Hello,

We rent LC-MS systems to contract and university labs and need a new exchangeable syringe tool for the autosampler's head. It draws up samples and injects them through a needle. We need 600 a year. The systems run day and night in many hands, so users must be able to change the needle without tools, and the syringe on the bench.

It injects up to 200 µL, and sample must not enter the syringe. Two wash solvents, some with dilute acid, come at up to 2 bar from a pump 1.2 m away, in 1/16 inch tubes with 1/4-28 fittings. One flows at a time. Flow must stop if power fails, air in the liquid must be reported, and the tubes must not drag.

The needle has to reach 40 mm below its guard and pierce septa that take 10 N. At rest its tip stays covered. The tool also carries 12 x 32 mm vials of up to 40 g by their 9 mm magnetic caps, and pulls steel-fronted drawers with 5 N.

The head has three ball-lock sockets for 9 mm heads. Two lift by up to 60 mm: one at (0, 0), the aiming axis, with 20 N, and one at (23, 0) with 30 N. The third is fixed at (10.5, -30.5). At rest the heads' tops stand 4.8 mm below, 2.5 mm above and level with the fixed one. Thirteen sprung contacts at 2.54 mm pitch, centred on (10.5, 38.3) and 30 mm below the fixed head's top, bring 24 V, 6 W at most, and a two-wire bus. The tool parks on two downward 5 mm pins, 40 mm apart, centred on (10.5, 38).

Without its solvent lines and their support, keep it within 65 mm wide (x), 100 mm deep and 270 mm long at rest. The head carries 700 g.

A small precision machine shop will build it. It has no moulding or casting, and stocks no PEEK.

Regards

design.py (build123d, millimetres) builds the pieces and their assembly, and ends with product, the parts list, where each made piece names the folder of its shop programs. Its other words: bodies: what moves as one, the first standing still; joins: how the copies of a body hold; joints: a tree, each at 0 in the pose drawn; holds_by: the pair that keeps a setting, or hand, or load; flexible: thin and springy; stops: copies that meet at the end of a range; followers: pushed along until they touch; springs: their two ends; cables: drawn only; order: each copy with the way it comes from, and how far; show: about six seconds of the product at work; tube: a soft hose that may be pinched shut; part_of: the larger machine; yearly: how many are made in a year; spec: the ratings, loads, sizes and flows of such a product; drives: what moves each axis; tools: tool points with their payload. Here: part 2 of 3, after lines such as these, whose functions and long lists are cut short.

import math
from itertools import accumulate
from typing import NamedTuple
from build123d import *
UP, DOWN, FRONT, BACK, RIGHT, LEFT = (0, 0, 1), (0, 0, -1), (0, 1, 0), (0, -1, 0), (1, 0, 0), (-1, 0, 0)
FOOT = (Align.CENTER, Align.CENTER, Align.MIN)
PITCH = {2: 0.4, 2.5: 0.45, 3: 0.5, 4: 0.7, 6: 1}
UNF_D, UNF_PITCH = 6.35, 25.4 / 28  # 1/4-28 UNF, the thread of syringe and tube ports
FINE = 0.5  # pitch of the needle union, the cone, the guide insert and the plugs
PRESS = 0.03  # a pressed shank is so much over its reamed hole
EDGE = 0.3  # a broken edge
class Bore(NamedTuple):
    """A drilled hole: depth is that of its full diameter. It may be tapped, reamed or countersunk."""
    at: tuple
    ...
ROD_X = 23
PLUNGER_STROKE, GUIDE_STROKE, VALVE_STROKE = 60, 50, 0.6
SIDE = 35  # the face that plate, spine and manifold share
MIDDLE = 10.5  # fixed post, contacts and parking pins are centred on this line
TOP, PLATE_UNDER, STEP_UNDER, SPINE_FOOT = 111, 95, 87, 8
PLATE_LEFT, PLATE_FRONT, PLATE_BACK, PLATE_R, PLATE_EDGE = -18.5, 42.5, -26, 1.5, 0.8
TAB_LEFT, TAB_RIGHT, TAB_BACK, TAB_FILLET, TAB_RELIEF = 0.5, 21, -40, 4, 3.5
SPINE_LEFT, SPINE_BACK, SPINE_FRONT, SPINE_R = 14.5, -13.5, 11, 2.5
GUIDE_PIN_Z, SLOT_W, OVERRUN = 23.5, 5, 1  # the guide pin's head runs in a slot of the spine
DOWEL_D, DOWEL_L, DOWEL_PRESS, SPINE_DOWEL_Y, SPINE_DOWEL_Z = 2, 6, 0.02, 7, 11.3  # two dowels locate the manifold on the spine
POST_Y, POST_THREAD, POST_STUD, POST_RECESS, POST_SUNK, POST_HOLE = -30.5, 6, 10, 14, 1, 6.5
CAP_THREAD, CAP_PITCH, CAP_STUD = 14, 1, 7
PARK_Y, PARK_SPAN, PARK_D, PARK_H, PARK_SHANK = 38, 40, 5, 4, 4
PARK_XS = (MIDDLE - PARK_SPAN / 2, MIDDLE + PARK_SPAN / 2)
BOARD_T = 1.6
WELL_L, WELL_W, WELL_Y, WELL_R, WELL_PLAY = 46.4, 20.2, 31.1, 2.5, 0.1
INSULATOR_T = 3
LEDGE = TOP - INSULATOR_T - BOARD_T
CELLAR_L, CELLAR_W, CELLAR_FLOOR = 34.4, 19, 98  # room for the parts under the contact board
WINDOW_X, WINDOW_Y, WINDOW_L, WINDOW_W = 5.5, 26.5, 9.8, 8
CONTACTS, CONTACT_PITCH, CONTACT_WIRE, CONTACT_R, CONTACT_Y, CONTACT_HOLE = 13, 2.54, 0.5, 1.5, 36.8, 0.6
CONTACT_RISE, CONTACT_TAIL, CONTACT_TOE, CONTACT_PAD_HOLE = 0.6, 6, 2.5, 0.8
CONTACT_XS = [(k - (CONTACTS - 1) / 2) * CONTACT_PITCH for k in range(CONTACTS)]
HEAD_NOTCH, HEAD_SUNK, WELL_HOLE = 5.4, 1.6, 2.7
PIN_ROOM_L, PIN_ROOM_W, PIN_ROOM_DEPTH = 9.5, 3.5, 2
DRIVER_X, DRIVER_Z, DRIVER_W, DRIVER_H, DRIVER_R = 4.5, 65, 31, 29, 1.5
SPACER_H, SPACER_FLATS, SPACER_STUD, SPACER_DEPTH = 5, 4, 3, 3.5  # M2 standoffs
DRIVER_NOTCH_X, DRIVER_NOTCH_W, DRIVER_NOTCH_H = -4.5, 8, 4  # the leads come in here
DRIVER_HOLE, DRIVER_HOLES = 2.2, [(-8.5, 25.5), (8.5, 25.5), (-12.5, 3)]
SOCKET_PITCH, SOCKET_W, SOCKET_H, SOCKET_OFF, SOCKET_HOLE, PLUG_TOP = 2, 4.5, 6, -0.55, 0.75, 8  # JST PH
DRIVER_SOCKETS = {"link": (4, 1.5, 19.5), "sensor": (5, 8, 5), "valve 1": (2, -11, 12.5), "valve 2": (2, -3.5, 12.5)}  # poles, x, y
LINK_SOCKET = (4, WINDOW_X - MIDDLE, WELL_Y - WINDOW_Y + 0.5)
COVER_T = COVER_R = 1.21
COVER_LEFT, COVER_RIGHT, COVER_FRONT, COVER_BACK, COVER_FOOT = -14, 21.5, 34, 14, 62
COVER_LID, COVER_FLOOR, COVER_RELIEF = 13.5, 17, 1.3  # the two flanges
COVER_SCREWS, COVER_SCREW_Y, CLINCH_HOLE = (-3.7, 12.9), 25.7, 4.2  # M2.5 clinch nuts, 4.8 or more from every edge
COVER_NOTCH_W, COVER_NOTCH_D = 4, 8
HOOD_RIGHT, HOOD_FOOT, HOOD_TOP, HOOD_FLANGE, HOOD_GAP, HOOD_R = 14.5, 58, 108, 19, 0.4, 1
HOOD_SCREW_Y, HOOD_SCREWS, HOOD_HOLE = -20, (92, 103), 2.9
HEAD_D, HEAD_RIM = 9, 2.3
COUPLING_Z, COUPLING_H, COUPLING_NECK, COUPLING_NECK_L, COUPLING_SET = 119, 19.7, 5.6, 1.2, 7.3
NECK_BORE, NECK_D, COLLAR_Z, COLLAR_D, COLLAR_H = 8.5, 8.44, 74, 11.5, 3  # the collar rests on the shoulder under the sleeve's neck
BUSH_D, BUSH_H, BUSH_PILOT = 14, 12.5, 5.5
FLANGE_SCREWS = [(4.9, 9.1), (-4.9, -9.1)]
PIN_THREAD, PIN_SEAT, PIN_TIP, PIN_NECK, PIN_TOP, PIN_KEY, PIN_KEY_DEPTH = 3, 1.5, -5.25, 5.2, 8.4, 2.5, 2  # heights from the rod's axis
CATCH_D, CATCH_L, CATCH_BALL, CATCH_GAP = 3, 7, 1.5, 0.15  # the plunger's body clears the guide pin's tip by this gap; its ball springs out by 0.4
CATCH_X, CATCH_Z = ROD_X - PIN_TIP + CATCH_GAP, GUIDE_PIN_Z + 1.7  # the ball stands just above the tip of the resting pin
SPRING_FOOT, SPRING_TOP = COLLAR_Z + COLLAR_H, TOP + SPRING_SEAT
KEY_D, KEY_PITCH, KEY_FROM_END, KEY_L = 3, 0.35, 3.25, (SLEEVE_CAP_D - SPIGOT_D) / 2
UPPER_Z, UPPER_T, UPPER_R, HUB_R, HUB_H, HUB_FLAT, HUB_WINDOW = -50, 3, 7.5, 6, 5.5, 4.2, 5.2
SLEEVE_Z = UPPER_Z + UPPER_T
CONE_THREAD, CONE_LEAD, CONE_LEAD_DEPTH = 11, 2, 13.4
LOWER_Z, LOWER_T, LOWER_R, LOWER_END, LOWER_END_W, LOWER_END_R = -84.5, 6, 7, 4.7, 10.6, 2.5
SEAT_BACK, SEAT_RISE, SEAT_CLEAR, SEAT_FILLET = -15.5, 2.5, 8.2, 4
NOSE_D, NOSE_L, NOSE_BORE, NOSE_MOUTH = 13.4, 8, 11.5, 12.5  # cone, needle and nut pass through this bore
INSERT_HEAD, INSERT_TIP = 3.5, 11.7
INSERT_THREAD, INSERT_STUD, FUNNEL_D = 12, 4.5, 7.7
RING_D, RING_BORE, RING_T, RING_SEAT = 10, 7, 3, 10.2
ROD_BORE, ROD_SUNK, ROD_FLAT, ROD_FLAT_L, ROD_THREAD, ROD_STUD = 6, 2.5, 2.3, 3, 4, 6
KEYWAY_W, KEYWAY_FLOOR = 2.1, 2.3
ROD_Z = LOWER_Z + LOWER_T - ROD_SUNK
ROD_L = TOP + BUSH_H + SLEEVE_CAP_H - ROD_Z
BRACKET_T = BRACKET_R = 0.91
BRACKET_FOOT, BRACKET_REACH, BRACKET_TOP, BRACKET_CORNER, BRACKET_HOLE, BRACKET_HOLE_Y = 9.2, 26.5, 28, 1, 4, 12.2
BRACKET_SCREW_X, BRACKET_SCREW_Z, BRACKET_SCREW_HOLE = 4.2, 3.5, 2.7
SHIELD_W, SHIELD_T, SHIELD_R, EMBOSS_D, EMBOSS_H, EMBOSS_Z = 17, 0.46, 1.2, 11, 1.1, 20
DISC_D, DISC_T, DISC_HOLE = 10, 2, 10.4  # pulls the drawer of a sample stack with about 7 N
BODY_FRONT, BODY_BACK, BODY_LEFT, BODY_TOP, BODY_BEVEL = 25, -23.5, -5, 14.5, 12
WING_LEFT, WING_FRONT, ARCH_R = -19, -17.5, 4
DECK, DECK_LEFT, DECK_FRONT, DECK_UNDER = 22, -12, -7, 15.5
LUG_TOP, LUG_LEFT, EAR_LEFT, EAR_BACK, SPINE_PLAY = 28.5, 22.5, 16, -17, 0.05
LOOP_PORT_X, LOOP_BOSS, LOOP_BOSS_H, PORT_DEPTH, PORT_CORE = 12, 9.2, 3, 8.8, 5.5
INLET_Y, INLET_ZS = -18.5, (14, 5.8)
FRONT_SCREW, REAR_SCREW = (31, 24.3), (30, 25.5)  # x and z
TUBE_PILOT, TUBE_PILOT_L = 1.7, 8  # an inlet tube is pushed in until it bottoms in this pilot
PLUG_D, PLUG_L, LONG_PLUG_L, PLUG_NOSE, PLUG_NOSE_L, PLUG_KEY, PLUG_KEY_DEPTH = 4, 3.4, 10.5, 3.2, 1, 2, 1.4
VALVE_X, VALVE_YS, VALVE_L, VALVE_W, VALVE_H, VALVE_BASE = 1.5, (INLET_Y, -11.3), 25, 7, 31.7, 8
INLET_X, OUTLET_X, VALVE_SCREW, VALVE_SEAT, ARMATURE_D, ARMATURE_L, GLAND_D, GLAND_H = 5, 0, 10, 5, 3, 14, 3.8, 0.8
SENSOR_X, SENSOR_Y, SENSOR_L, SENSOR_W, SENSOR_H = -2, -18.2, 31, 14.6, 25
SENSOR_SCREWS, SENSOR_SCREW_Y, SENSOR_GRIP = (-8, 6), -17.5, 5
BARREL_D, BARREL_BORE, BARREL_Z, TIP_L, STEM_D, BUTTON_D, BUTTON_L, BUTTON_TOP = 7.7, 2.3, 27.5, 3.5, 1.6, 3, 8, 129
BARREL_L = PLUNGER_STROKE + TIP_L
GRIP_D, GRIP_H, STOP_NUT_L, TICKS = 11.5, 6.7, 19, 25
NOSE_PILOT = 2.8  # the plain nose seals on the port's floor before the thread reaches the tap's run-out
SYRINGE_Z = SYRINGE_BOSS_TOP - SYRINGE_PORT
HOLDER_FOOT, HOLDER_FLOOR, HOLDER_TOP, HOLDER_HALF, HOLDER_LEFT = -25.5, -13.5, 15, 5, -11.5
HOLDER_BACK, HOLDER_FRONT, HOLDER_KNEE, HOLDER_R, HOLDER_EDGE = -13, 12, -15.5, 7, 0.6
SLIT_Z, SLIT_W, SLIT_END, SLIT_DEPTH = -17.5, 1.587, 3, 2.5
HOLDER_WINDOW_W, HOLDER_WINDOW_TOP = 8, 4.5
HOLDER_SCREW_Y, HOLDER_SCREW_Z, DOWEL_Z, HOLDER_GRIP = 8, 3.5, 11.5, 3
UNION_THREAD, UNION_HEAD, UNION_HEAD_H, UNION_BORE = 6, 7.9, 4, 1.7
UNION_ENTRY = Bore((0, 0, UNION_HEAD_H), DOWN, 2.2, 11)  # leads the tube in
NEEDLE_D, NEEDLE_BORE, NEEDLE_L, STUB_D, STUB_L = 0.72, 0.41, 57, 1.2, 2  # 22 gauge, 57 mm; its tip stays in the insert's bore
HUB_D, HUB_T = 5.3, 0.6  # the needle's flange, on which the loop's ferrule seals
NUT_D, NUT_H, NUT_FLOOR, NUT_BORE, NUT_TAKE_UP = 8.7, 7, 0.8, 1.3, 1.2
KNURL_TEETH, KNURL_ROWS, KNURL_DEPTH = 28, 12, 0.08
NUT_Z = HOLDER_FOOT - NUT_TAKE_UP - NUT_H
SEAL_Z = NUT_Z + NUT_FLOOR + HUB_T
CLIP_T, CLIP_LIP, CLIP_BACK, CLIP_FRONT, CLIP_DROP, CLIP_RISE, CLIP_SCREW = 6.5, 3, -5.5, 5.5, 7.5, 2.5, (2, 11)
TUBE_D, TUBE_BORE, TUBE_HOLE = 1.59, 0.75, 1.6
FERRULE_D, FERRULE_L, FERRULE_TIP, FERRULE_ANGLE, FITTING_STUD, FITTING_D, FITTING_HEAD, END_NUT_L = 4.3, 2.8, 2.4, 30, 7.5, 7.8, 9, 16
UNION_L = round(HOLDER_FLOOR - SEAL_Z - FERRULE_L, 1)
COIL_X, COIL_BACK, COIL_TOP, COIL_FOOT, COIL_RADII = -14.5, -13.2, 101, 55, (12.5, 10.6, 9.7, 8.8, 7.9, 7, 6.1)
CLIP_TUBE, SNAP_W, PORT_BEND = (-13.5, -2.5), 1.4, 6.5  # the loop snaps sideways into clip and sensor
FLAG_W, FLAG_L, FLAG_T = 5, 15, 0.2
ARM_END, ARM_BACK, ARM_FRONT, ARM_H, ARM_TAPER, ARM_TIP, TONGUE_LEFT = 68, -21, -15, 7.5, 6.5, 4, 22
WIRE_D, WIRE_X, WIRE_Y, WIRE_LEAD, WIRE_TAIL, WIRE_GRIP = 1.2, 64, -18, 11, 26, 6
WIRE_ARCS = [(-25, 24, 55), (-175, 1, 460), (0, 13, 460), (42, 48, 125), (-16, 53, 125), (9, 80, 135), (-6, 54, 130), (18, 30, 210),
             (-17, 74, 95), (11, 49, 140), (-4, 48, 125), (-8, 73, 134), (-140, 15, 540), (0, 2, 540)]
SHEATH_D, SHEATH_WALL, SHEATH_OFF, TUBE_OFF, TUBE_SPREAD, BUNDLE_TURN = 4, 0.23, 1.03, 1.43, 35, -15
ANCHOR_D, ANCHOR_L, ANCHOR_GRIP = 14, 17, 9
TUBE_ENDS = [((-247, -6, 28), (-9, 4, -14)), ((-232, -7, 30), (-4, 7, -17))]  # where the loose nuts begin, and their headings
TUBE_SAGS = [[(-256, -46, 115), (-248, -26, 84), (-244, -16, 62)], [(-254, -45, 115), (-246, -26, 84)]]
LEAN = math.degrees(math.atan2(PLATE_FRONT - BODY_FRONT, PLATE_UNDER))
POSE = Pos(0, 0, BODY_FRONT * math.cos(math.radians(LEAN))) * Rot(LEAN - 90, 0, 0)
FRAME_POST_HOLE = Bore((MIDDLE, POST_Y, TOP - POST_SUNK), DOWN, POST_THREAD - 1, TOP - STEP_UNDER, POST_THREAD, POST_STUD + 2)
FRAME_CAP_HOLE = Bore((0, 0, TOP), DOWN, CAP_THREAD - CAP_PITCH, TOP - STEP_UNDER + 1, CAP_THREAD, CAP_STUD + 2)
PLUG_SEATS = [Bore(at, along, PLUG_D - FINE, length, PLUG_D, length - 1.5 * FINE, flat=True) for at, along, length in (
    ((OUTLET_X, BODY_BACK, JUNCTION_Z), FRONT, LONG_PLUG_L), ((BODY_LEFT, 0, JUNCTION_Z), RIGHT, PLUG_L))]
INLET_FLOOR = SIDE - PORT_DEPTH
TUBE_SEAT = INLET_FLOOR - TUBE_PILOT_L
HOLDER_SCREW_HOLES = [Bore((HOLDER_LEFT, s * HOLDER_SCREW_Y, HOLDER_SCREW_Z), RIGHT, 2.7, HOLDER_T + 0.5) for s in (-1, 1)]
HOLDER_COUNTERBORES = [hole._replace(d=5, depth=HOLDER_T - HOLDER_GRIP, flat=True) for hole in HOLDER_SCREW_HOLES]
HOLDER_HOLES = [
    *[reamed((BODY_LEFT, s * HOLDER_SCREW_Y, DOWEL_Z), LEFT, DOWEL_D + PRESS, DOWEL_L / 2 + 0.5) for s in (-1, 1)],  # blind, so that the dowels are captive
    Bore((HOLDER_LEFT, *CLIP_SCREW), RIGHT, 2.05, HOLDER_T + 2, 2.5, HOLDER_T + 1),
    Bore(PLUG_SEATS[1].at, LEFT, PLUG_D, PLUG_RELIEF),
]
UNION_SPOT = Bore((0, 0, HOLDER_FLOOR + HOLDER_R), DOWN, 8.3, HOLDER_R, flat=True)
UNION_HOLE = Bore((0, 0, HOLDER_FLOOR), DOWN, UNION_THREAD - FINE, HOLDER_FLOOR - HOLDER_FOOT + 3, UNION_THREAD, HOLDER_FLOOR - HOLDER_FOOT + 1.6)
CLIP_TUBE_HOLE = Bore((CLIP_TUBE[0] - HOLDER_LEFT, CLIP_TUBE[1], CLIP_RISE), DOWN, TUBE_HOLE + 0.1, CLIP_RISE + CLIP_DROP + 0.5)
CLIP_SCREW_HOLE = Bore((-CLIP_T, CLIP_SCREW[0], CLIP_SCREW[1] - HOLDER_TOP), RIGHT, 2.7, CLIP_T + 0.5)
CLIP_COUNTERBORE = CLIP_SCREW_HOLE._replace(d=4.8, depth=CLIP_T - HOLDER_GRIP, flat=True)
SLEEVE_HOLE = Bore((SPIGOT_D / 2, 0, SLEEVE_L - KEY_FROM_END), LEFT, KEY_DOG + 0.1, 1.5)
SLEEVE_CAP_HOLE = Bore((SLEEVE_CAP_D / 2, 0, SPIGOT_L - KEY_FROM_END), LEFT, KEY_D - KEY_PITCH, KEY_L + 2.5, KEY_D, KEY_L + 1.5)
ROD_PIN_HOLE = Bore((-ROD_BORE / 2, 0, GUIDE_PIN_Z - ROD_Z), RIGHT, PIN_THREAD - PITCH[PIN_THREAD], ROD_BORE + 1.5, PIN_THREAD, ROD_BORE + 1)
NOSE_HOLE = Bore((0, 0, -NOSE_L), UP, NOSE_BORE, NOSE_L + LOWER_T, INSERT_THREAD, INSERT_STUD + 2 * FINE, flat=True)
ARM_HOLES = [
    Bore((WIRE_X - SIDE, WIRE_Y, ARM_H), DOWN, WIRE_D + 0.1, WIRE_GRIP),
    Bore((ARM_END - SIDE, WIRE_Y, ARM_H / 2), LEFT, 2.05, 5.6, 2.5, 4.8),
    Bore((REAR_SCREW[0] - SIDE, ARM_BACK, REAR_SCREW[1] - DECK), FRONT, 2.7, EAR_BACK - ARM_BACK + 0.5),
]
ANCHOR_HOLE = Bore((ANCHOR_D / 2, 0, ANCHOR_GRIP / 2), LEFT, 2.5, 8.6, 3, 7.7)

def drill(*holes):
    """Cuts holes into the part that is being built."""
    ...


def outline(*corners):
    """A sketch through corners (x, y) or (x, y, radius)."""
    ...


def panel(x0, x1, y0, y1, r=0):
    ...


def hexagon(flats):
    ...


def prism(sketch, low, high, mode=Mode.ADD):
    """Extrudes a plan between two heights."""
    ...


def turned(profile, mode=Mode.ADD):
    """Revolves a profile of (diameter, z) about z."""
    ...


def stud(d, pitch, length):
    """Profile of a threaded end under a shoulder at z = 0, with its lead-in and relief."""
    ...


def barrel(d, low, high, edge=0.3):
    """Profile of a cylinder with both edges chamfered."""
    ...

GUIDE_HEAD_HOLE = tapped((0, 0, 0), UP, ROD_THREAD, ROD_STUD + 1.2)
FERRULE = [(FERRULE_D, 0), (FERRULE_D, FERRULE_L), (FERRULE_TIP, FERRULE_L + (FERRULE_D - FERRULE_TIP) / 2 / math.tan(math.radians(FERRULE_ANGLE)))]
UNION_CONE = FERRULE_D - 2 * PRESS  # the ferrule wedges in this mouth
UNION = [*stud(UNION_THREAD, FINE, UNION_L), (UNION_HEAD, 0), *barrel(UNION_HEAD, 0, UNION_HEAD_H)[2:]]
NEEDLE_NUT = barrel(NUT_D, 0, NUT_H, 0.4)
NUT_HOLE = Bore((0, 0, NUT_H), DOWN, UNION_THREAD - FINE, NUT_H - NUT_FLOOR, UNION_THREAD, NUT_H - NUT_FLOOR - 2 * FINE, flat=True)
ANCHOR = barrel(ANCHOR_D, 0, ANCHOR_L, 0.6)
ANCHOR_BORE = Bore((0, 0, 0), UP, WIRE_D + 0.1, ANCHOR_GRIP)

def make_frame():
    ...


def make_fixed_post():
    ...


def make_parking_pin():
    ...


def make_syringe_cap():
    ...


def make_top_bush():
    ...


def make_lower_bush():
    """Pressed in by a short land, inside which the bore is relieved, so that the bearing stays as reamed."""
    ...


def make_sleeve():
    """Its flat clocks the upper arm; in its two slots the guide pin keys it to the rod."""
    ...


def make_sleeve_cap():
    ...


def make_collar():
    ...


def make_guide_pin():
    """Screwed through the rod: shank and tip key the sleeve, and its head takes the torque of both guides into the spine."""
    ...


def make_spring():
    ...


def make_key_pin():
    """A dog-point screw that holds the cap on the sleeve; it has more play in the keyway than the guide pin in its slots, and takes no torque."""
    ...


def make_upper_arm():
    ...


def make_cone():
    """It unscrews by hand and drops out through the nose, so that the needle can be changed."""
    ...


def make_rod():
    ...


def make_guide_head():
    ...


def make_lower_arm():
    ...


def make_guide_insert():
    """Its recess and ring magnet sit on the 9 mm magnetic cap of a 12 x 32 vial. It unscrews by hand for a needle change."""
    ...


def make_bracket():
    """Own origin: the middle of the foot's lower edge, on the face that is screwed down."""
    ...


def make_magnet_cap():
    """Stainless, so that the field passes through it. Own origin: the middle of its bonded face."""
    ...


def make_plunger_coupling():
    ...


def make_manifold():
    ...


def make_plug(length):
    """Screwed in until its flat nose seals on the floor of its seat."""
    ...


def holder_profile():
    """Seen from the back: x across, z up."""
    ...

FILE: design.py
def holder_window():
    """Seen from the rod: y across, z up."""
    return panel(-HOLDER_WINDOW_W / 2, HOLDER_WINDOW_W / 2, HOLDER_FLOOR, HOLDER_WINDOW_TOP, SPINE_R)


def make_needle_holder():
    with BuildPart() as holder:
        extrude(Plane.XZ.offset(-HOLDER_BACK) * holder_profile(), HOLDER_FRONT - HOLDER_BACK, dir=FRONT)
        ends = holder.faces().sort_by(Axis.Y)
        chamfer(ends[0].edges() + ends[-1].edges(), HOLDER_EDGE)
        extrude(Plane.YZ.offset(HOLDER_LEFT) * holder_window(), -HOLDER_LEFT + HOLDER_HALF / 2, dir=RIGHT, mode=Mode.SUBTRACT)
        for y in (HOLDER_BACK, HOLDER_FRONT):
            with BuildSketch(Plane.XZ.offset(-y)):
                with Locations((0, SLIT_Z)):
                    SlotCenterToCenter(2 * SLIT_END, SLIT_W)
            extrude(amount=SLIT_DEPTH, both=True, mode=Mode.SUBTRACT)
        drill(UNION_SPOT, UNION_HOLE, *HOLDER_SCREW_HOLES, *HOLDER_COUNTERBORES, *HOLDER_HOLES)
    return holder.part


def clip_profile():
    """Own origin: the needle holder's top outer edge, which its lip hooks over."""
    return outline((-CLIP_T, -CLIP_DROP, 1), (0, -CLIP_DROP), (0, 0), (CLIP_LIP, 0), (CLIP_LIP, CLIP_RISE, 1), (-CLIP_T, CLIP_RISE, 1))


def make_loop_clip():
    with BuildPart() as clip:
        extrude(Plane.XZ.offset(-CLIP_BACK) * clip_profile(), CLIP_FRONT - CLIP_BACK, dir=FRONT)
        x, y, _ = CLIP_TUBE_HOLE.at
        prism(panel(x - SNAP_W / 2, x + SNAP_W / 2, CLIP_BACK, y), -CLIP_DROP, CLIP_RISE, Mode.SUBTRACT)
        drill(CLIP_TUBE_HOLE, CLIP_SCREW_HOLE, CLIP_COUNTERBORE)
    return clip.part


def make_union():
    """Its head is knurled; its cone wedges the loop's ferrule, as a tube nut's does."""
    with BuildPart() as union:
        turned(UNION)
        Hole(UNION_BORE / 2)
        drill(UNION_ENTRY)
        turned([(UNION_CONE, -UNION_L), (0, UNION_CONE / 2 / math.tan(math.radians(FERRULE_ANGLE)) - UNION_L)], Mode.SUBTRACT)
    return union.part


def make_needle_nut():
    """Diamond-knurled, to be tightened by hand: it draws the needle's flange against the loop's ferrule."""
    step = math.pi * NUT_D / KNURL_TEETH
    with BuildPart() as nut:
        turned(NEEDLE_NUT)
        drill(NUT_HOLE)
        Hole(NUT_BORE / 2)
        with BuildSketch(Plane.YZ.offset(NUT_D / 2 - KNURL_DEPTH)) as diamond:
            RegularPolygon(0.4 * step, 4)
        dent = extrude(diamond.sketch, 2 * KNURL_DEPTH, mode=Mode.PRIVATE)
        with Locations(*[Pos(0, 0, (NUT_H + (row - (KNURL_ROWS - 1) / 2) * step) / 2) * Rot(0, 0, (k + row / 2) * 360 / KNURL_TEETH) for row in range(KNURL_ROWS) for k in range(KNURL_TEETH)]):
            add(dent, mode=Mode.SUBTRACT)
    return nut.part


def make_front_cover():
    """Own origin: on the needle axis, level with the cover's lower edge."""
    t, r, height = COVER_T, COVER_R, PLATE_UNDER - COVER_FOOT
    left, right, front = COVER_LEFT, COVER_RIGHT, COVER_FRONT
    flange_left, flange_right = left + t + r + COVER_RELIEF, right - t - r - COVER_RELIEF
    walls = outline((left, COVER_BACK), (left + t, COVER_BACK), (left + t, front - t, r), (right - t, front - t, r), (right - t, COVER_BACK), (right, COVER_BACK), (right, front, r + t), (left, front, r + t))
    flanges = outline((front - COVER_FLOOR, 0), (front, 0, r + t), (front, height, r + t), (front - COVER_LID, height), (front - COVER_LID, height - t),
                      (front - t, height - t, r), (front - t, t, r), (front - COVER_FLOOR, t))
    with BuildPart() as cover:
        prism(walls, 0, height)
        for low in (0, height - t - r):
            prism(panel(left + t + r, right - t - r, front - t, front), low, low + t + r, Mode.SUBTRACT)
        extrude(Plane.YZ.offset(flange_left) * flanges, flange_right - flange_left, dir=RIGHT)
        prism(panel(WINDOW_X - COVER_NOTCH_W / 2, WINDOW_X + COVER_NOTCH_W / 2, COVER_BACK, front - COVER_LID + COVER_NOTCH_D), height - t, height, Mode.SUBTRACT)
        drill(*[Bore((x, COVER_SCREW_Y, height), DOWN, CLINCH_HOLE, t, flat=True) for x in COVER_SCREWS])
    return cover.part


def make_rear_cover():
    """Own origin: on the needle axis, level with the cover's lower edge."""
    t, r, back = COVER_T, COVER_R, PLATE_BACK - COVER_T
    section = outline((HOOD_RIGHT, back), (HOOD_RIGHT, PLATE_BACK), (PLATE_LEFT, PLATE_BACK, r), (PLATE_LEFT, back + HOOD_FLANGE), (PLATE_LEFT - t, back + HOOD_FLANGE), (PLATE_LEFT - t, back, r + t))
    with BuildPart() as cover:
        prism(section, 0, HOOD_TOP - HOOD_FOOT)
        prism(panel(TAB_LEFT - HOOD_GAP, HOOD_RIGHT, back, PLATE_BACK), STEP_UNDER - HOOD_GAP - HOOD_FOOT, HOOD_TOP - HOOD_FOOT, Mode.SUBTRACT)
        fillet(cover.edges().filter_by(Axis.Y).group_by(Axis.X)[-1] + cover.edges().filter_by(Axis.X).group_by(Axis.Y)[-1], HOOD_R)
        drill(*[Bore((PLATE_LEFT, HOOD_SCREW_Y, z - HOOD_FOOT), LEFT, HOOD_HOLE, t, flat=True) for z in HOOD_SCREWS])
    return cover.part


def well_plan():
    """Insulator and contact board share this outline, about the middle of the well."""
    return panel(WELL_PLAY - WELL_L / 2, WELL_L / 2 - WELL_PLAY, WELL_PLAY - WELL_W / 2, WELL_W / 2 - WELL_PLAY, WELL_R)


WELL_SCREWS = [(x - MIDDLE, PARK_Y - WELL_Y) for x in PARK_XS]
HOOP_HOLES = [(x, CONTACT_Y - WELL_Y + k * 2 * CONTACT_R) for k in (0, 1) for x in CONTACT_XS]


def insulator_rooms():
    """The notches for the two screw heads, and the room for the socket's pins underneath."""
    notches = [panel(x - math.copysign(HEAD_NOTCH / 2, x), x + math.copysign(2 * HEAD_NOTCH, x), y - HEAD_NOTCH / 2, y + 2 * HEAD_NOTCH, WELL_R) for x, y in WELL_SCREWS]
    x, y = LINK_SOCKET[1], -LINK_SOCKET[2]
    return notches, panel(x - PIN_ROOM_L / 2, x + PIN_ROOM_L / 2, y - PIN_ROOM_W / 2, y + PIN_ROOM_W / 2, 1.3)


def make_insulator():
    notches, pin_room = insulator_rooms()
    with BuildPart() as insulator:
        prism(well_plan(), 0, INSULATOR_T)
        for notch in notches:
            prism(notch, INSULATOR_T - HEAD_SUNK, INSULATOR_T, Mode.SUBTRACT)
        prism(pin_room, 0, PIN_ROOM_DEPTH, Mode.SUBTRACT)
        with Locations(*WELL_SCREWS):
            Hole(WELL_HOLE / 2)
        with Locations(*HOOP_HOLES):
            Hole(CONTACT_HOLE / 2)
    return insulator.part


def make_contact():
    """A stiff hoop, on which a sprung contact of the host bears: the long leg is soldered, the short one stands in the insulator."""
    with BuildPart() as contact:
        with BuildLine(Plane.YZ) as path:
            Line((0, -CONTACT_TAIL), (0, 0))
            ThreePointArc((0, 0), (CONTACT_R, CONTACT_R), (2 * CONTACT_R, 0))
            Line((2 * CONTACT_R, 0), (2 * CONTACT_R, -CONTACT_TOE))
        with BuildSketch(Plane.XY.offset(-CONTACT_TAIL)):
            Circle(CONTACT_WIRE / 2)
        sweep(path=path.wire())
    return contact.part


def socket_pins(poles, x, y):
    return [(x + (k - (poles - 1) / 2) * SOCKET_PITCH, y) for k in range(poles)]


def make_contact_board():
    """It lies face down, so its y runs toward the back."""
    with BuildPart() as board:
        prism(well_plan(), 0, BOARD_T)
        with Locations(*[(x, -y) for x, y in WELL_SCREWS]):
            Hole(WELL_HOLE / 2)
        with Locations(*[(x, WELL_Y - CONTACT_Y) for x in CONTACT_XS]):
            Hole(CONTACT_PAD_HOLE / 2)
        with Locations(*socket_pins(*LINK_SOCKET)):
            Hole(SOCKET_HOLE / 2)
    return board.part


def driver_plan():
    half, a, b = DRIVER_W / 2, DRIVER_NOTCH_X - DRIVER_NOTCH_W / 2, DRIVER_NOTCH_X + DRIVER_NOTCH_W / 2
    return outline((-half, 0, DRIVER_R), (a, 0), (a, DRIVER_NOTCH_H, DRIVER_R), (b, DRIVER_NOTCH_H, DRIVER_R), (b, 0), (half, 0, DRIVER_R), (half, DRIVER_H, DRIVER_R), (-half, DRIVER_H, DRIVER_R))


def make_driver_board():
    with BuildPart() as board:
        prism(driver_plan(), 0, BOARD_T)
        with Locations(*DRIVER_HOLES):
            Hole(DRIVER_HOLE / 2)
        with Locations(*[pin for socket in DRIVER_SOCKETS.values() for pin in socket_pins(*socket)]):
            Hole(SOCKET_HOLE / 2)
    return board.part


def wire_arm_plan():
    """Own origin: the manifold's side, level with its deck."""
    end, side = ARM_END - SIDE, (ARM_FRONT - ARM_BACK - ARM_TIP) / 2
    return outline((TONGUE_LEFT - SIDE, ARM_BACK), (end - ARM_TAPER, ARM_BACK), (end, ARM_BACK + side), (end, ARM_FRONT - side), (end - ARM_TAPER, ARM_FRONT),
                   (0, ARM_FRONT), (0, EAR_BACK), (TONGUE_LEFT - SIDE, EAR_BACK))


def make_wire_arm():
    with BuildPart() as arm:
        prism(wire_arm_plan(), 0, ARM_H)
        levels = arm.edges().group_by(Axis.Z)
        chamfer(levels[0] + levels[-1], EDGE)
        drill(*ARM_HOLES)
    return arm.part


def wire_arcs(offset=(0, 0, 0)):
    """The arcs of the support wire from the arm on, or of what runs beside it at that offset."""
    point, heading, toward, beside, arcs = Vector(WIRE_X, WIRE_Y, DECK + WIRE_LEAD), Vector(UP), Vector(RIGHT), Vector(offset), []
    for turn, angle, radius in WIRE_ARCS:
        toward = toward.rotate(Axis((0, 0, 0), heading), turn)
        centre, hinge = point + toward * radius, Axis((0, 0, 0), heading.cross(toward))
        arcs.append(Edge.make_three_point_arc(*[centre + (beside - toward * radius).rotate(hinge, part * angle) for part in (0, 0.5, 1)]))
        heading, toward, beside = (v.rotate(hinge, angle) for v in (heading, toward, beside))
        point = centre - toward * radius
    return arcs


def beside_wire(distance, angle=0):
    return wire_arcs(Vector(distance, 0, 0).rotate(Axis.Z, BUNDLE_TURN + angle))[2:-1]


def straight(start, way, length):
    return Edge.make_line(start, Vector(start) + Vector(way).normalized() * length)


def blend(before, after, *through):
    """The free curve that a tube takes from one run into the next."""
    points = [before @ 1, *map(Vector, through), after @ 0]
    run = [0, *accumulate((b - a).length for a, b in zip(points, points[1:]))]
    return Edge.make_spline(points, [before % 1 * 1.15, after % 0 * 1.15], parameters=run, scale=False)


def swept(edges, d, bore=0):
    """Adds a wire or tube along these edges."""
    with BuildSketch(Plane(edges[0] @ 0, z_dir=edges[0] % 0)) as section:
        Circle(d / 2)
        if bore:
            Circle(bore / 2, mode=Mode.SUBTRACT)
    sweep(section.sketch, Wire(edges), transition=Transition.TRANSFORMED)


def make_wire():
    arcs = wire_arcs()
    with BuildPart() as wire:
        swept([straight((WIRE_X, WIRE_Y, DECK + ARM_H - WIRE_GRIP), UP, WIRE_LEAD - ARM_H + WIRE_GRIP), *arcs, straight(arcs[-1] @ 1, arcs[-1] % 1, WIRE_TAIL)], WIRE_D)
    return wire.part


def make_anchor():
    with BuildPart() as anchor:
        turned(ANCHOR)
        drill(ANCHOR_BORE, ANCHOR_HOLE)
    return anchor.part


# Bought parts

def make_sheath():
    with BuildPart() as sheath:
        swept(beside_wire(SHEATH_OFF), SHEATH_D, SHEATH_D - 2 * SHEATH_WALL)
    return sheath.part


FLAG_RUN = 7  # the straight of a tube that carries a flag
ARM_PASSES = [(ARM_END + 1.8, WIRE_Y - 0.5, DECK + 3), (ARM_END + 1.5, ARM_FRONT + 1, DECK + ARM_H)]  # where the tubes round the arm's tip
INLET_RUNS = (35.5, 24)


def make_solvent_tube(k):
    start, heading = TUBE_ENDS[k]
    inlet = straight((TUBE_SEAT, INLET_Y, INLET_ZS[k]), RIGHT, TUBE_PILOT_L + INLET_RUNS[k])
    tip, bundle = straight(ARM_PASSES[k], UP, FLAG_RUN), beside_wire(TUBE_OFF, (-1, 1)[k] * TUBE_SPREAD)
    end = straight(Vector(start) - Vector(heading).normalized() * 2 * FLAG_RUN, heading, 2 * FLAG_RUN + END_NUT_L + FERRULE_L)
    with BuildPart() as tube:
        swept([inlet, blend(inlet, tip), tip, blend(tip, bundle[0]), *bundle, blend(bundle[-1], end, *TUBE_SAGS[k]), end], TUBE_D, TUBE_BORE)
    return tube.part


def make_loop():
    """From the manifold up through the sensor, round the flat coil, and down to the needle's flange. Both ends are cut square and take a ferrule."""
    port = straight((LOOP_PORT_X, 0, PORT_DEPTH - LOOP_BOSS_H), DOWN, FERRULE_L + FITTING_STUD + FITTING_HEAD + 1)
    # The first bend is heat-set with the coil, and the sensor grips the leg behind it: it stays 3 above the raised guide, higher than a slack tube hangs
    bend = Edge.make_tangent_arc(port @ 1, DOWN, port @ 1 + (Vector(BACK).rotate(Axis.Z, -15) + Vector(DOWN)) * PORT_BEND)
    arch = straight((BODY_LEFT - ARCH_R, HOLDER_BACK - 2.2, -4), UP, 6)
    rise = straight((COIL_X, COIL_BACK, LUG_TOP), UP, COIL_TOP - LUG_TOP)
    edges = [port, bend, blend(bend, arch, (4, -14.5, -21), (-3, -15.5, -18.5)), arch, blend(arch, rise, (-14.2, -14.6, 14)), rise]
    for k, radius in enumerate(COIL_RADII):
        here, way = edges[-1] @ 1, (-1) ** k
        edges.append(Edge.make_three_point_arc(here, here + Vector(0, way * radius, way * radius), here + Vector(0, 2 * way * radius, 0)))
        edges.append(straight(edges[-1] @ 1, (0, 0, -way), (COIL_TOP - COIL_FOOT) / (1 if k < len(COIL_RADII) - 1 else 4)))
    clip = straight((*CLIP_TUBE, HOLDER_TOP + CLIP_RISE + 2), DOWN, CLIP_RISE + CLIP_DROP + 2.5)
    union = straight((0, 0, HOLDER_FLOOR + UNION_HEAD_H), DOWN, HOLDER_FLOOR + UNION_HEAD_H - SEAL_Z)
    swing = Edge.make_tangent_arc(clip @ 1, DOWN, (clip @ 1 + union @ 0) / 2)
    edges += [blend(edges[-1], clip, (COIL_X + 2.4, 4.5, COIL_FOOT + 5), (COIL_X + 2.2, 1, COIL_FOOT - 15)), clip,
              swing, Edge.make_tangent_arc(swing @ 1, swing % 1, union @ 0), union]
    with BuildPart() as loop:
        swept(edges, TUBE_D, TUBE_BORE)
    return loop.part


def make_flag():
    with BuildPart() as flag:
        with BuildSketch():
            Circle(TUBE_HOLE / 2 + FLAG_T)
            Rectangle(FLAG_L, FLAG_T, align=(Align.MIN, Align.CENTER))
            Circle(TUBE_HOLE / 2 + 0.01, mode=Mode.SUBTRACT)
        extrude(amount=FLAG_W)
    return flag.part


def make_ferrule():
    with BuildPart() as ferrule:
        turned(FERRULE)
        Hole(TUBE_D / 2)
    return ferrule.part


def make_fitting(d, length, ribbed):
    """A 1/4-28 nut; z = 0 is the floor of its port."""
    top = FERRULE_L + length
    with BuildPart() as nut:
        turned(barrel(UNF_D, FERRULE_L, top))
        turned(barrel(d, top - ribbed, top, 0.4))
        with Locations((0, 0, top - ribbed + 0.8)), PolarLocations(d / 2, 20):
            Cylinder(0.3, ribbed, align=FOOT, mode=Mode.SUBTRACT)
        turned([(size - 2 * PRESS, z) for size, z in FERRULE], Mode.SUBTRACT)  # the ferrule wedges in this cone
        with Locations((0, 0, top)):
            CounterBoreHole(0.9, 1.5, 3)
    return nut.part


def make_needle():
    with BuildPart() as needle:
        turned([(NEEDLE_D, -STUB_L - NEEDLE_L), (NEEDLE_D, -STUB_L), (STUB_D, -STUB_L), (STUB_D, NUT_FLOOR), (HUB_D, NUT_FLOOR), (HUB_D, NUT_FLOOR + HUB_T)])
        Hole(NEEDLE_BORE / 2)
    return needle.part


def make_syringe_nose():
    top = BARREL_Z - SYRINGE_Z
    with BuildPart() as nose:
        turned([(5.2, 0), (5.2, NOSE_PILOT), (UNF_D, NOSE_PILOT), (UNF_D, top - GRIP_H), *barrel(GRIP_D, top - GRIP_H, top, 0.5)])
        with Locations((0, 0, top - GRIP_H)), PolarLocations(GRIP_D / 2, 30):
            Cylinder(0.3, 4.5, align=FOOT, mode=Mode.SUBTRACT)
        Hole(0.5)
    return nose.part

def make_syringe_barrel():
    with BuildPart() as glass:
        Cylinder(BARREL_D / 2, BARREL_L, align=FOOT)
        Hole(BARREL_BORE / 2)
        with Locations(*[(0, BARREL_D / 2, TIP_L / 2 + k * PLUNGER_STROKE / TICKS) for k in range(TICKS + 1)]):  # one tick for each 10 uL
            Box(4, 0.4, 0.25, mode=Mode.SUBTRACT)
    return glass.part


def make_stop_nut():
    with BuildPart() as nut:
        turned([(BARREL_D, 0), (BARREL_D, STOP_NUT_L - 6), *barrel(HEAD_D, STOP_NUT_L - 6, STOP_NUT_L)])
        Hole(STEM_D / 2 + 0.05)
    return nut.part


def make_plunger():
    top = BUTTON_TOP - BARREL_Z
    with BuildPart() as plunger:
        turned([(BARREL_BORE, 0), (BARREL_BORE, TIP_L), (STEM_D, TIP_L), (STEM_D, top - BUTTON_L), *barrel(BUTTON_D, top - BUTTON_L, top)])
    return plunger.part


def armature_room():
    with Locations((INLET_X - VALVE_X, 0, VALVE_SEAT)):
        Cylinder(ARMATURE_D / 2 + 0.03, ARMATURE_L + VALVE_STROKE, align=FOOT, mode=Mode.SUBTRACT)


def make_valve_body():
    # Two such valves stand one behind the other
    with BuildPart() as body:
        Box(VALVE_L, VALVE_W, VALVE_BASE, align=FOOT)
        with BuildSketch(Plane.XY.offset(VALVE_SEAT)):
            with Locations(((INLET_X + OUTLET_X) / 2 - VALVE_X, 0)):
                SlotCenterToCenter(INLET_X - OUTLET_X, ARMATURE_D + 1.4)
        extrude(amount=1.5, mode=Mode.SUBTRACT)
        armature_room()
        with Locations(*[(x - VALVE_X, 0) for x in (INLET_X, OUTLET_X)]):
            Cylinder(0.6, VALVE_SEAT, align=FOOT, mode=Mode.SUBTRACT)
            Cylinder(GLAND_D / 2, GLAND_H, align=FOOT, mode=Mode.SUBTRACT)
        with GridLocations(2 * VALVE_SCREW, 0, 2, 1):
            Hole(1.1)
    return body.part


def make_valve_coil():
    with BuildPart() as coil:
        with BuildSketch(Plane.XY.offset(VALVE_BASE)):
            RectangleRounded(VALVE_L, VALVE_W, 0.5)
            with GridLocations(2 * VALVE_SCREW + 5, 0, 2, 1):
                SlotCenterToCenter(5, 4.4, mode=Mode.SUBTRACT)
        extrude(amount=VALVE_H - VALVE_BASE)
        armature_room()
    return coil.part


def make_armature():
    with BuildPart() as armature:
        Cylinder(ARMATURE_D / 2, ARMATURE_L, align=FOOT)
    return armature.part


def make_sensor():
    """z = 0 is its mounting face; the loop's first leg snaps into its channel, and it looks through the clear tube for liquid and bubbles."""
    with BuildPart() as sensor:
        with BuildSketch():
            RectangleRounded(SENSOR_L, SENSOR_W, 1)
        extrude(amount=-SENSOR_H)
        x, y = COIL_X - SENSOR_X, COIL_BACK - SENSOR_Y
        with Locations((x, y)):
            Hole(TUBE_HOLE / 2)
        prism(panel(x - SNAP_W / 2, x + SNAP_W / 2, y, SENSOR_W), -SENSOR_H, 0, Mode.SUBTRACT)
        with Locations(*[Plane((x - SENSOR_X, SENSOR_SCREW_Y - SENSOR_Y, -SENSOR_H), z_dir=DOWN) for x in SENSOR_SCREWS]):
            CounterBoreHole(1.35, 2.6, SENSOR_H - SENSOR_GRIP)
    return sensor.part


def plug_plan(poles, play):
    with BuildSketch() as plan:
        with Locations((0, SOCKET_OFF)):
            Rectangle(SOCKET_PITCH * poles + 0.8 + play, SOCKET_W - 1.1 + play)
            Rectangle(1 + play, SOCKET_W / 2, align=(Align.CENTER, Align.MIN))  # key
    return plan.sketch


def make_socket(poles):
    with BuildPart() as socket:
        with Locations((0, SOCKET_OFF)):
            Box(SOCKET_PITCH * poles + 1.9, SOCKET_W, SOCKET_H, align=FOOT)
        prism(plug_plan(poles, -2 * PRESS), 1.2, SOCKET_H, Mode.SUBTRACT)
        with Locations((0, 0, -3.2)), GridLocations(SOCKET_PITCH, 0, poles, 1):
            Cylinder(0.3, 3.2, align=FOOT)
    return socket.part


def make_lead_plug(poles):
    with BuildPart() as plug:
        prism(plug_plan(poles, 0), 1.2, PLUG_TOP)
    return plug.part


def make_screw(d, length, head, height, key, shape):
    """Origin under the head; a countersunk screw's and a set screw's on top."""
    shank = [(0.8 * d, -length), (d, 0.1 * d - length)]
    crown = {"cap": [(d, 0), (head, 0), (head, 0.9 * height), (0.92 * head, height)],
             "pan": [(d, 0), (head, 0), (head, 0.5 * height), (0.92 * head, 0.72 * height), (0.76 * head, 0.9 * height), (0.55 * head, height)],
             "button": [(d, 0), (head, 0), (head, 0.15 * height), (0.9 * head, 0.42 * height), (0.7 * head, 0.78 * height), (0.45 * head, height)],
             "flanged": [(d, 0), (head, 0), (head, 0.22 * height), (0.82 * head, 0.26 * height), (0.76 * head, 0.55 * height), (0.64 * head, 0.82 * height), (0.46 * head, height)],
             "sunk": [(d, (d - head) / 2), (head, 0)], "set": [(d, 0)]}[shape]
    with BuildPart() as screw:
        turned(shank + crown)
        with BuildSketch(Plane.XY.offset(height)):
            if shape in ("pan", "flanged"):
                Circle(key / 2)
                with PolarLocations(0.55 * key, 6):
                    Circle(0.19 * key, mode=Mode.SUBTRACT)
            else:
                RegularPolygon(key / 2, 6, major_radius=False)
        extrude(amount=-0.4 * d, mode=Mode.SUBTRACT)
    return screw.part


def make_ring(d, bore, height):
    with BuildPart() as ring:
        Cylinder(d / 2, height, align=FOOT)
        if bore:
            Hole(bore / 2)
    return ring.part


def make_guide_catch():
    """A ball plunger that holds the lower guide down; z = 0 is its inner end. Its ball is drawn pressed in, as when the guide pin passes."""
    with BuildPart() as catch:
        turned(barrel(CATCH_D, 0, CATCH_L))
        with Locations((0, 0, CATCH_BALL / 2 - 0.1)):
            Sphere(CATCH_BALL / 2)
        with Locations((0, 0, CATCH_L)):
            Box(CATCH_D + 1, 0.5, 1.2, mode=Mode.SUBTRACT)
    return catch.part


def make_dowel():
    with BuildPart() as dowel:
        turned(barrel(DOWEL_D, 0, DOWEL_L, 0.2))
    return dowel.part


def make_spacer():
    with BuildPart() as spacer:
        prism(hexagon(SPACER_FLATS), 0, SPACER_H)
        turned(stud(2, PITCH[2], SPACER_STUD))
        drill(Bore((0, 0, SPACER_H), DOWN, 2, SPACER_DEPTH, flat=True))
    return spacer.part


def make_clinch_nut():
    with BuildPart() as nut:
        turned([(CLINCH_HOLE, -0.9), (CLINCH_HOLE, 0), (6.3, 0), (6.3, 1.5)])
        Hole(2.5 / 2)
    return nut.part


def make_oring():
    with BuildPart() as ring:
        Torus(1.25, 0.5)
    return ring.part


def place(origin=(0, 0, 0), up=UP, x=None):
    return POSE * Location(Plane(origin, x_dir=x or (RIGHT if tuple(up) in (UP, DOWN) else None), z_dir=up))


def at(*point):
    return [round(v, 4) for v in (POSE * Pos(*point)).position]


def way(direction, length=1):
    return [round(v, 6) for v in Vector(direction).normalized().rotate(Axis.X, LEAN - 90) * length]


DRIVER_FACE = SPINE_FRONT + SPACER_H + BOARD_T
WIRE_END = wire_arcs()[-1]
ANCHOR_PLANE = Plane(WIRE_END @ 1 + (WIRE_END % 1) * (WIRE_TAIL - ANCHOR_GRIP), x_dir=(WIRE_END % 1).cross(Vector(FRONT)).cross(WIRE_END % 1), z_dir=WIRE_END % 1)
ANCHOR_SET = ANCHOR_PLANE.from_local_coords((WIRE_D / 2 + 6, 0, ANCHOR_GRIP / 2))
TUBE_TIPS = [(Vector(start) + Vector(heading).normalized() * (END_NUT_L + FERRULE_L), -Vector(heading).normalized()) for start, heading in TUBE_ENDS]
DOWELS = [(BODY_LEFT, HOLDER_SCREW_Y, DOWEL_Z), (SPINE_LEFT, SPINE_DOWEL_Y, SPINE_DOWEL_Z)]
PORTS = [*[((INLET_FLOOR, INLET_Y, z), RIGHT) for z in INLET_ZS], ((LOOP_PORT_X, 0, PORT_DEPTH - LOOP_BOSS_H), DOWN)]
FLAGS = [((INLET_FLOOR + INLET_RUNS[0] - FLAG_W - 0.5, INLET_Y, INLET_ZS[0]), RIGHT, FRONT), (Vector(ARM_PASSES[1]) + Vector(UP), UP, LEFT),
         *[(tip + back * (END_NUT_L + FERRULE_L + gap), back, back.cross(Vector(side))) for (tip, back), gap, side in zip(TUBE_TIPS, (8, 1), (FRONT, RIGHT))]]


def on_driver(name):
    _, x, y = DRIVER_SOCKETS[name]
    return place((DRIVER_X - x, DRIVER_FACE, DRIVER_Z + y), FRONT, LEFT)


if __name__ == "__main__":
    cap_2x4, cap_2x12 = (make_screw(2, length, 3.8, 2, 1.5, "cap") for length in (4, 12))
    cap_25x8, cap_25x10 = (make_screw(2.5, length, 4.5, 2.5, 2, "cap") for length in (8, 10))
    button_25x6, button_25x8 = (make_screw(2.5, length, 4.7, 1.4, 1.5, "button") for length in (6, 8))
    flanged_25x5, pan_25x12 = make_screw(2.5, 5, 5.4, 1.8, 2.2, "flanged"), make_screw(2.5, 12, 5, 2.1, 2.4, "pan")
    sunk_2x6, parking_pin, contact = make_screw(2, 6, 4.5, 0, 1.3, "sunk"), make_parking_pin(), make_contact()
    valve_body, valve_coil, armature, oring, dowel = make_valve_body(), make_valve_coil(), make_armature(), make_oring(), make_dowel()
    port_nut, end_nut = make_fitting(FITTING_D, FITTING_STUD + FITTING_HEAD, FITTING_HEAD), make_fitting(UNF_D + 0.2, END_NUT_L, 5)
    ferrule, flag, spacer, clinch_nut = make_ferrule(), make_flag(), make_spacer(), make_clinch_nut()
    socket_2, socket_4, plug_2, plug_4 = make_socket(2), make_socket(4), make_lead_plug(2), make_lead_plug(4)
    on_contact_board = place((MIDDLE + LINK_SOCKET[1], WELL_Y - LINK_SOCKET[2], LEDGE), DOWN)
    assembly = Compound(children=[
        place() * make_frame(),  # Frame-1
        place((MIDDLE, POST_Y, TOP - POST_SUNK)) * make_fixed_post(),  # Fixed post-1
        *[place((x, PARK_Y, PLATE_UNDER)) * parking_pin for x in PARK_XS],  # Parking pin
        place((0, 0, TOP)) * make_syringe_cap(),  # Syringe cap-1
        place((ROD_X, 0, TOP)) * make_top_bush(),  # Top bush-1
        *[place((ROD_X + x, y, TOP)) * sunk_2x6 for x, y in FLANGE_SCREWS],  # Bush screw
        place((ROD_X, 0, SPINE_FOOT)) * make_lower_bush(),  # Lower bush-1
        place((ROD_X, 0, SLEEVE_Z)) * make_sleeve(),  # Sleeve-1
        place((ROD_X, 0, TOP + BUSH_H)) * make_sleeve_cap(),  # Sleeve cap-1
        place((ROD_X, 0, COLLAR_Z)) * make_collar(),  # Collar-1
        place((ROD_X, 0, GUIDE_PIN_Z), LEFT) * make_guide_pin(),  # Guide pin-1
        place((CATCH_X, 0, CATCH_Z), RIGHT) * make_guide_catch(),  # Guide catch-1
        place((ROD_X, 0, SPRING_FOOT)) * make_spring(),  # Spring-1
        place(Vector(ROD_X, 0, SLEEVE_Z) + Vector(SLEEVE_HOLE.at), RIGHT) * make_key_pin(),  # Key pin-1
        place((0, 0, UPPER_Z)) * make_upper_arm(),  # Upper arm-1
        place((0, 0, SLEEVE_Z)) * make_cone(),  # Cone-1
        place((ROD_X, 0, ROD_Z)) * make_rod(),  # Guide rod-1
        place((ROD_X, 0, ROD_Z + ROD_L)) * make_guide_head(),  # Guide head-1
        place((0, 0, LOWER_Z)) * make_lower_arm(),  # Lower arm-1
        place((ROD_X, 0, LOWER_Z), DOWN) * make_screw(3, 10, 5.6, 2.4, 2.8, "pan"),  # Rod screw-1
        place((0, 0, LOWER_Z - NOSE_L)) * make_guide_insert(),  # Guide insert-1
        place((0, 0, LOWER_Z - NOSE_L - INSERT_HEAD)) * make_ring(RING_D, RING_BORE, RING_T),  # Vial magnet-1
        place((0, SEAT_BACK, LOWER_Z)) * make_bracket(),  # Bracket-1
        place((0, SEAT_BACK - BRACKET_REACH, LOWER_Z + EMBOSS_Z), BACK, RIGHT) * make_magnet_cap(),  # Magnet cap-1
        place((0, SEAT_BACK - BRACKET_REACH - EMBOSS_H, LOWER_Z + EMBOSS_Z), FRONT) * make_ring(DISC_D, 0, DISC_T),  # Drawer magnet-1
        *[place((s * BRACKET_SCREW_X, SEAT_BACK - BRACKET_T, LOWER_Z + BRACKET_SCREW_Z), BACK) * flanged_25x5 for s in (-1, 1)],  # Bracket screw
        place() * make_manifold(),  # Manifold-1
        place(PLUG_SEATS[0].at, BACK) * make_plug(LONG_PLUG_L),  # Long plug-1
        place(PLUG_SEATS[1].at, LEFT) * make_plug(PLUG_L),  # Drilling plug-1
        place((FRONT_SCREW[0], BODY_FRONT, FRONT_SCREW[1]), FRONT) * make_screw(3, 20, 6.7, 0, 2, "sunk"),  # Manifold screw-1
        *[place((VALVE_X, y, DECK)) * valve_body for y in VALVE_YS],  # Valve body
        *[place((VALVE_X, y, DECK)) * valve_coil for y in VALVE_YS],  # Valve coil
        *[place((INLET_X, y, DECK + VALVE_SEAT)) * armature for y in VALVE_YS],  # Valve armature
        *[place((x, y, DECK + GLAND_H / 2)) * oring for y in VALVE_YS for x in (INLET_X, OUTLET_X)],  # Valve seal
        *[place((VALVE_X + s * VALVE_SCREW, y, DECK + VALVE_BASE)) * cap_2x12 for y in VALVE_YS for s in (-1, 1)],  # Valve screw
        place((SENSOR_X, SENSOR_Y, STEP_UNDER)) * make_sensor(),  # Flow sensor-1
        *[place((x, SENSOR_SCREW_Y, STEP_UNDER - SENSOR_GRIP), DOWN) * cap_25x10 for x in SENSOR_SCREWS],  # Sensor screw
        place((0, 0, SYRINGE_Z)) * make_syringe_nose(),  # Syringe nose-1
        place((0, 0, BARREL_Z)) * make_syringe_barrel(),  # Syringe barrel-1
        place((0, 0, BARREL_Z + BARREL_L)) * make_stop_nut(),  # Syringe stop nut-1
        place((0, 0, BARREL_Z)) * make_plunger(),  # Plunger-1
        place((0, 0, COUPLING_Z)) * make_plunger_coupling(),  # Plunger coupling-1
        place((BUTTON_D / 2 + 3, 0, COUPLING_Z + COUPLING_SET), RIGHT) * make_screw(3, 3, 3, 0, 1.5, "set"),  # Coupling set screw-1
        place() * make_needle_holder(),  # Needle holder-1
        *[place((x - DOWEL_L / 2, s * y, z), RIGHT) * dowel for x, y, z in DOWELS for s in (-1, 1)],  # Dowel
        *[place((BODY_LEFT - HOLDER_GRIP, s * HOLDER_SCREW_Y, HOLDER_SCREW_Z), LEFT) * cap_25x8 for s in (-1, 1)],  # Holder screw
        place((HOLDER_LEFT, 0, HOLDER_TOP)) * make_loop_clip(),  # Loop clip-1
        place((HOLDER_LEFT - HOLDER_GRIP, *CLIP_SCREW), LEFT) * cap_25x8,  # Clip screw-1
        place((0, 0, HOLDER_FLOOR)) * make_union(),  # Needle union-1
        place((0, 0, NUT_Z)) * make_needle(),  # Needle-1
        place((0, 0, NUT_Z)) * make_needle_nut(),  # Needle nut-1
        place() * make_loop(),  # Holding loop-1
        *[place(floor, out) * port_nut for floor, out in PORTS],  # Port nut
        *[place(tip, back) * end_nut for tip, back in TUBE_TIPS],  # End nut
        *[place(floor, out) * ferrule for floor, out in [*PORTS, *TUBE_TIPS, ((0, 0, SEAL_Z), UP)]],  # Ferrule
        place((0, 0, COVER_FOOT)) * make_front_cover(),  # Front cover-1
        *[place((x, COVER_SCREW_Y, PLATE_UNDER - COVER_T), DOWN) * clinch_nut for x in COVER_SCREWS],  # Clinch nut
        *[place((x, COVER_SCREW_Y, CELLAR_FLOOR)) * button_25x6 for x in COVER_SCREWS],  # Front cover screw
        place((0, 0, HOOD_FOOT)) * make_rear_cover(),  # Rear cover-1
        *[place((PLATE_LEFT - COVER_T, HOOD_SCREW_Y, z), LEFT) * button_25x6 for z in HOOD_SCREWS],  # Rear cover screw
        place((MIDDLE, WELL_Y, TOP - INSULATOR_T), DOWN) * make_contact_board(),  # Contact board-1
        place((MIDDLE, WELL_Y, TOP - INSULATOR_T)) * make_insulator(),  # Insulator-1
        *[place((MIDDLE + x, CONTACT_Y, TOP + CONTACT_RISE)) * contact for x in CONTACT_XS],  # Contact
        *[place((x, PARK_Y, TOP - HEAD_SUNK)) * button_25x8 for x in PARK_XS],  # Insulator screw
        place((DRIVER_X, SPINE_FRONT + SPACER_H, DRIVER_Z), FRONT, LEFT) * make_driver_board(),  # Driver board-1
        *[place((DRIVER_X - x, SPINE_FRONT, DRIVER_Z + y), FRONT) * spacer for x, y in DRIVER_HOLES],  # Spacer
        *[place((DRIVER_X - x, DRIVER_FACE, DRIVER_Z + y), FRONT) * cap_2x4 for x, y in DRIVER_HOLES],  # Board screw
        *[where * socket_4 for where in (on_contact_board, on_driver("link"))],  # Link socket
        *[where * plug_4 for where in (on_contact_board, on_driver("link"))],  # Link plug
        *[on_driver(name) * socket_2 for name in ("valve 1", "valve 2")],  # Valve socket
        *[on_driver(name) * plug_2 for name in ("valve 1", "valve 2")],  # Valve plug
        on_driver("sensor") * make_socket(5),  # Sensor socket-1
        on_driver("sensor") * make_lead_plug(5),  # Sensor plug-1
        place((SIDE, 0, DECK)) * make_wire_arm(),  # Wire arm-1
        place((REAR_SCREW[0], ARM_BACK, REAR_SCREW[1]), BACK) * pan_25x12,  # Arm screw-1
        place() * make_wire(),  # Support wire-1
        place((WIRE_X + WIRE_D / 2 + 3, WIRE_Y, DECK + ARM_H / 2), RIGHT) * make_screw(2.5, 3, 2.5, 0, 1.3, "set"),  # Wire set screw-1
        POSE * Location(ANCHOR_PLANE) * make_anchor(),  # Anchor-1
        place(ANCHOR_SET, ANCHOR_PLANE.x_dir) * make_screw(3, 6, 3, 0, 1.5, "set"),  # Anchor set screw-1
        place() * make_sheath(),  # Sheath-1
        place() * make_solvent_tube(0),  # Solvent tube A-1
        place() * make_solvent_tube(1),  # Solvent tube B-1
        *[place(*where) * flag for where in FLAGS],  # Flag
    ])


def copies(name, count):
    return [f"{name}-{k + 1}" for k in range(count)]


def made(name, material, finish, **more):
    return {name: {"folder": name.lower().replace(" ", "_"), "material": material, "finish": finish, **more}}


def thread(male, d, pitch, start, end):
    return {"male": male, "d": d, "pitch": round(pitch, 3), "from": [0, 0, start] if isinstance(start, (int, float)) else list(start), "to": [0, 0, end] if isinstance(end, (int, float)) else list(end)}


def planned(hole, pitch):
    return thread(False, hole.tap, pitch, hole.at, Vector(hole.at) + Vector(hole.along) * hole.tap_depth)


def put(names, direction=None, travel=30, **more):
    return {"put": [names] if isinstance(names, str) else names, **({"from": way(direction), "travel": travel} if direction else {}), **more}


def group(name, *steps):
    return {"group": name, "steps": list(steps)}


def lead(d, finish, *points):
    return {"d": d, "finish": finish, "through": [["frame", at(*point), way(heading)] for point, heading in points]}


def plug_top(name):
    _, x, y = DRIVER_SOCKETS[name]
    return DRIVER_X - x, DRIVER_FACE + PLUG_TOP, DRIVER_Z + y + SOCKET_OFF


def turn_into(name, x, z):
    """The half circle in which a lead comes forward at x and z and turns back into its plug."""
    end = Vector(plug_top(name))
    start = Vector(x, end.Y, z)
    return (start, FRONT), ((start + end) / 2 + Vector(FRONT) * (end - start).length / 2, end - start), (end, BACK)


ALUMINIUM, SHEET, STAINLESS, ACETAL, PPS = "aluminium 6061-T6", "aluminium 5052-H32", "stainless steel 303", "acetal (POM)", "PPS-GF40"
BLACK, PEEK, TAN, CLEAR = "black anodised", "#cfc5ab plastic", "#c2a55e plastic", "#e4e4ea plastic"
SYRINGE, VALVE = "gastight syringe 250 uL, 7.7 mm, 60 mm scale, 1/4-28", "2/2 solenoid valve, normally closed, PEEK and FFKM, 24 V 2.8 W"
PAN_HEAD = "pan head screw ISO 14583"
NOTCH_X, NOTCH_Z, GAP_Z = DRIVER_X - DRIVER_NOTCH_X, DRIVER_Z + DRIVER_NOTCH_H / 2, DECK + VALVE_H + 4.8

product = {
    "name": "LC-MS injection tool for an autosampler",
    "yearly": 600,
    "part_of": "autosampler",
    "pieces": {
        **made("Frame", ALUMINIUM, "aluminium", threads=[planned(FRAME_POST_HOLE, PITCH[POST_THREAD]), planned(FRAME_CAP_HOLE, CAP_PITCH)]),
        **made("Fixed post", STAINLESS, "stainless steel", threads=[thread(True, POST_THREAD, PITCH[POST_THREAD], -2, -POST_STUD)]),
        **made("Parking pin", STAINLESS, "stainless steel"),
        **made("Syringe cap", ALUMINIUM, BLACK, threads=[thread(True, CAP_THREAD, CAP_PITCH, -2, -CAP_STUD)]),
        **made("Top bush", ACETAL, "black plastic"),
        **made("Lower bush", ACETAL, "black plastic"),
        **made("Sleeve", ALUMINIUM, BLACK),
        **made("Sleeve cap", ALUMINIUM, BLACK, threads=[planned(SLEEVE_CAP_HOLE._replace(tap_depth=KEY_L), KEY_PITCH)]),
        **made("Collar", STAINLESS, "stainless steel"),
        **made("Guide pin", STAINLESS, "stainless steel", threads=[thread(True, PIN_THREAD, PITCH[PIN_THREAD], PIN_SEAT - 2 * PITCH[PIN_THREAD], -KEYWAY_FLOOR)]),
        **made("Spring", "stainless steel 304", "stainless steel"),
        **made("Key pin", STAINLESS, "stainless steel", threads=[thread(True, KEY_D, KEY_PITCH, 0, KEY_L)]),
        **made("Upper arm", ALUMINIUM, BLACK, threads=[thread(False, CONE_THREAD, FINE, 0, UPPER_T)]),
        **made("Cone", ALUMINIUM, BLACK, threads=[thread(True, CONE_THREAD, FINE, 2 * FINE - UPPER_T, 0)]),
        **made("Guide rod", STAINLESS, "#5c5236 steel", threads=[thread(True, ROD_THREAD, PITCH[ROD_THREAD], ROD_L + 1.4, ROD_L + ROD_STUD), planned(ROD_PIN_HOLE._replace(tap_depth=ROD_BORE), PITCH[PIN_THREAD])]),
        **made("Guide head", STAINLESS, "stainless steel", threads=[planned(GUIDE_HEAD_HOLE, PITCH[ROD_THREAD])]),
        **made("Lower arm", ALUMINIUM, BLACK, threads=[planned(NOSE_HOLE, FINE)]),
        **made("Guide insert", ALUMINIUM, BLACK, threads=[thread(True, INSERT_THREAD, FINE, 2 * FINE, INSERT_STUD)]),
        **made("Bracket", "galvanised steel DX51D", "zinc steel"),
        **made("Magnet cap", "stainless steel 304", "stainless steel"),
        **made("Plunger coupling", STAINLESS, "stainless steel"),
        **made("Manifold", PPS, PEEK, threads=[planned(seat, FINE) for seat in PLUG_SEATS]),
        **made("Drilling plug", PPS, PEEK, threads=[thread(True, PLUG_D, FINE, 0, PLUG_NOSE_L - PLUG_L)]),
        **made("Long plug", PPS, PEEK, threads=[thread(True, PLUG_D, FINE, 0, PLUG_NOSE_L - LONG_PLUG_L)]),
        **made("Needle holder", ALUMINIUM, "aluminium", threads=[thread(False, UNION_THREAD, FINE, HOLDER_FLOOR, HOLDER_FOOT)]),
        **made("Loop clip", ACETAL, "black plastic"),
        **made("Needle union", ALUMINIUM, "aluminium", threads=[thread(True, UNION_THREAD, FINE, -2 * FINE, -UNION_L)]),
        **made("Needle nut", STAINLESS, "stainless steel", threads=[planned(NUT_HOLE, FINE)]),
        **made("Front cover", SHEET, "aluminium"),
        **made("Rear cover", SHEET, "aluminium"),
        **made("Insulator", ACETAL, "black plastic"),
        **made("Contact", "phosphor bronze", "gold"),
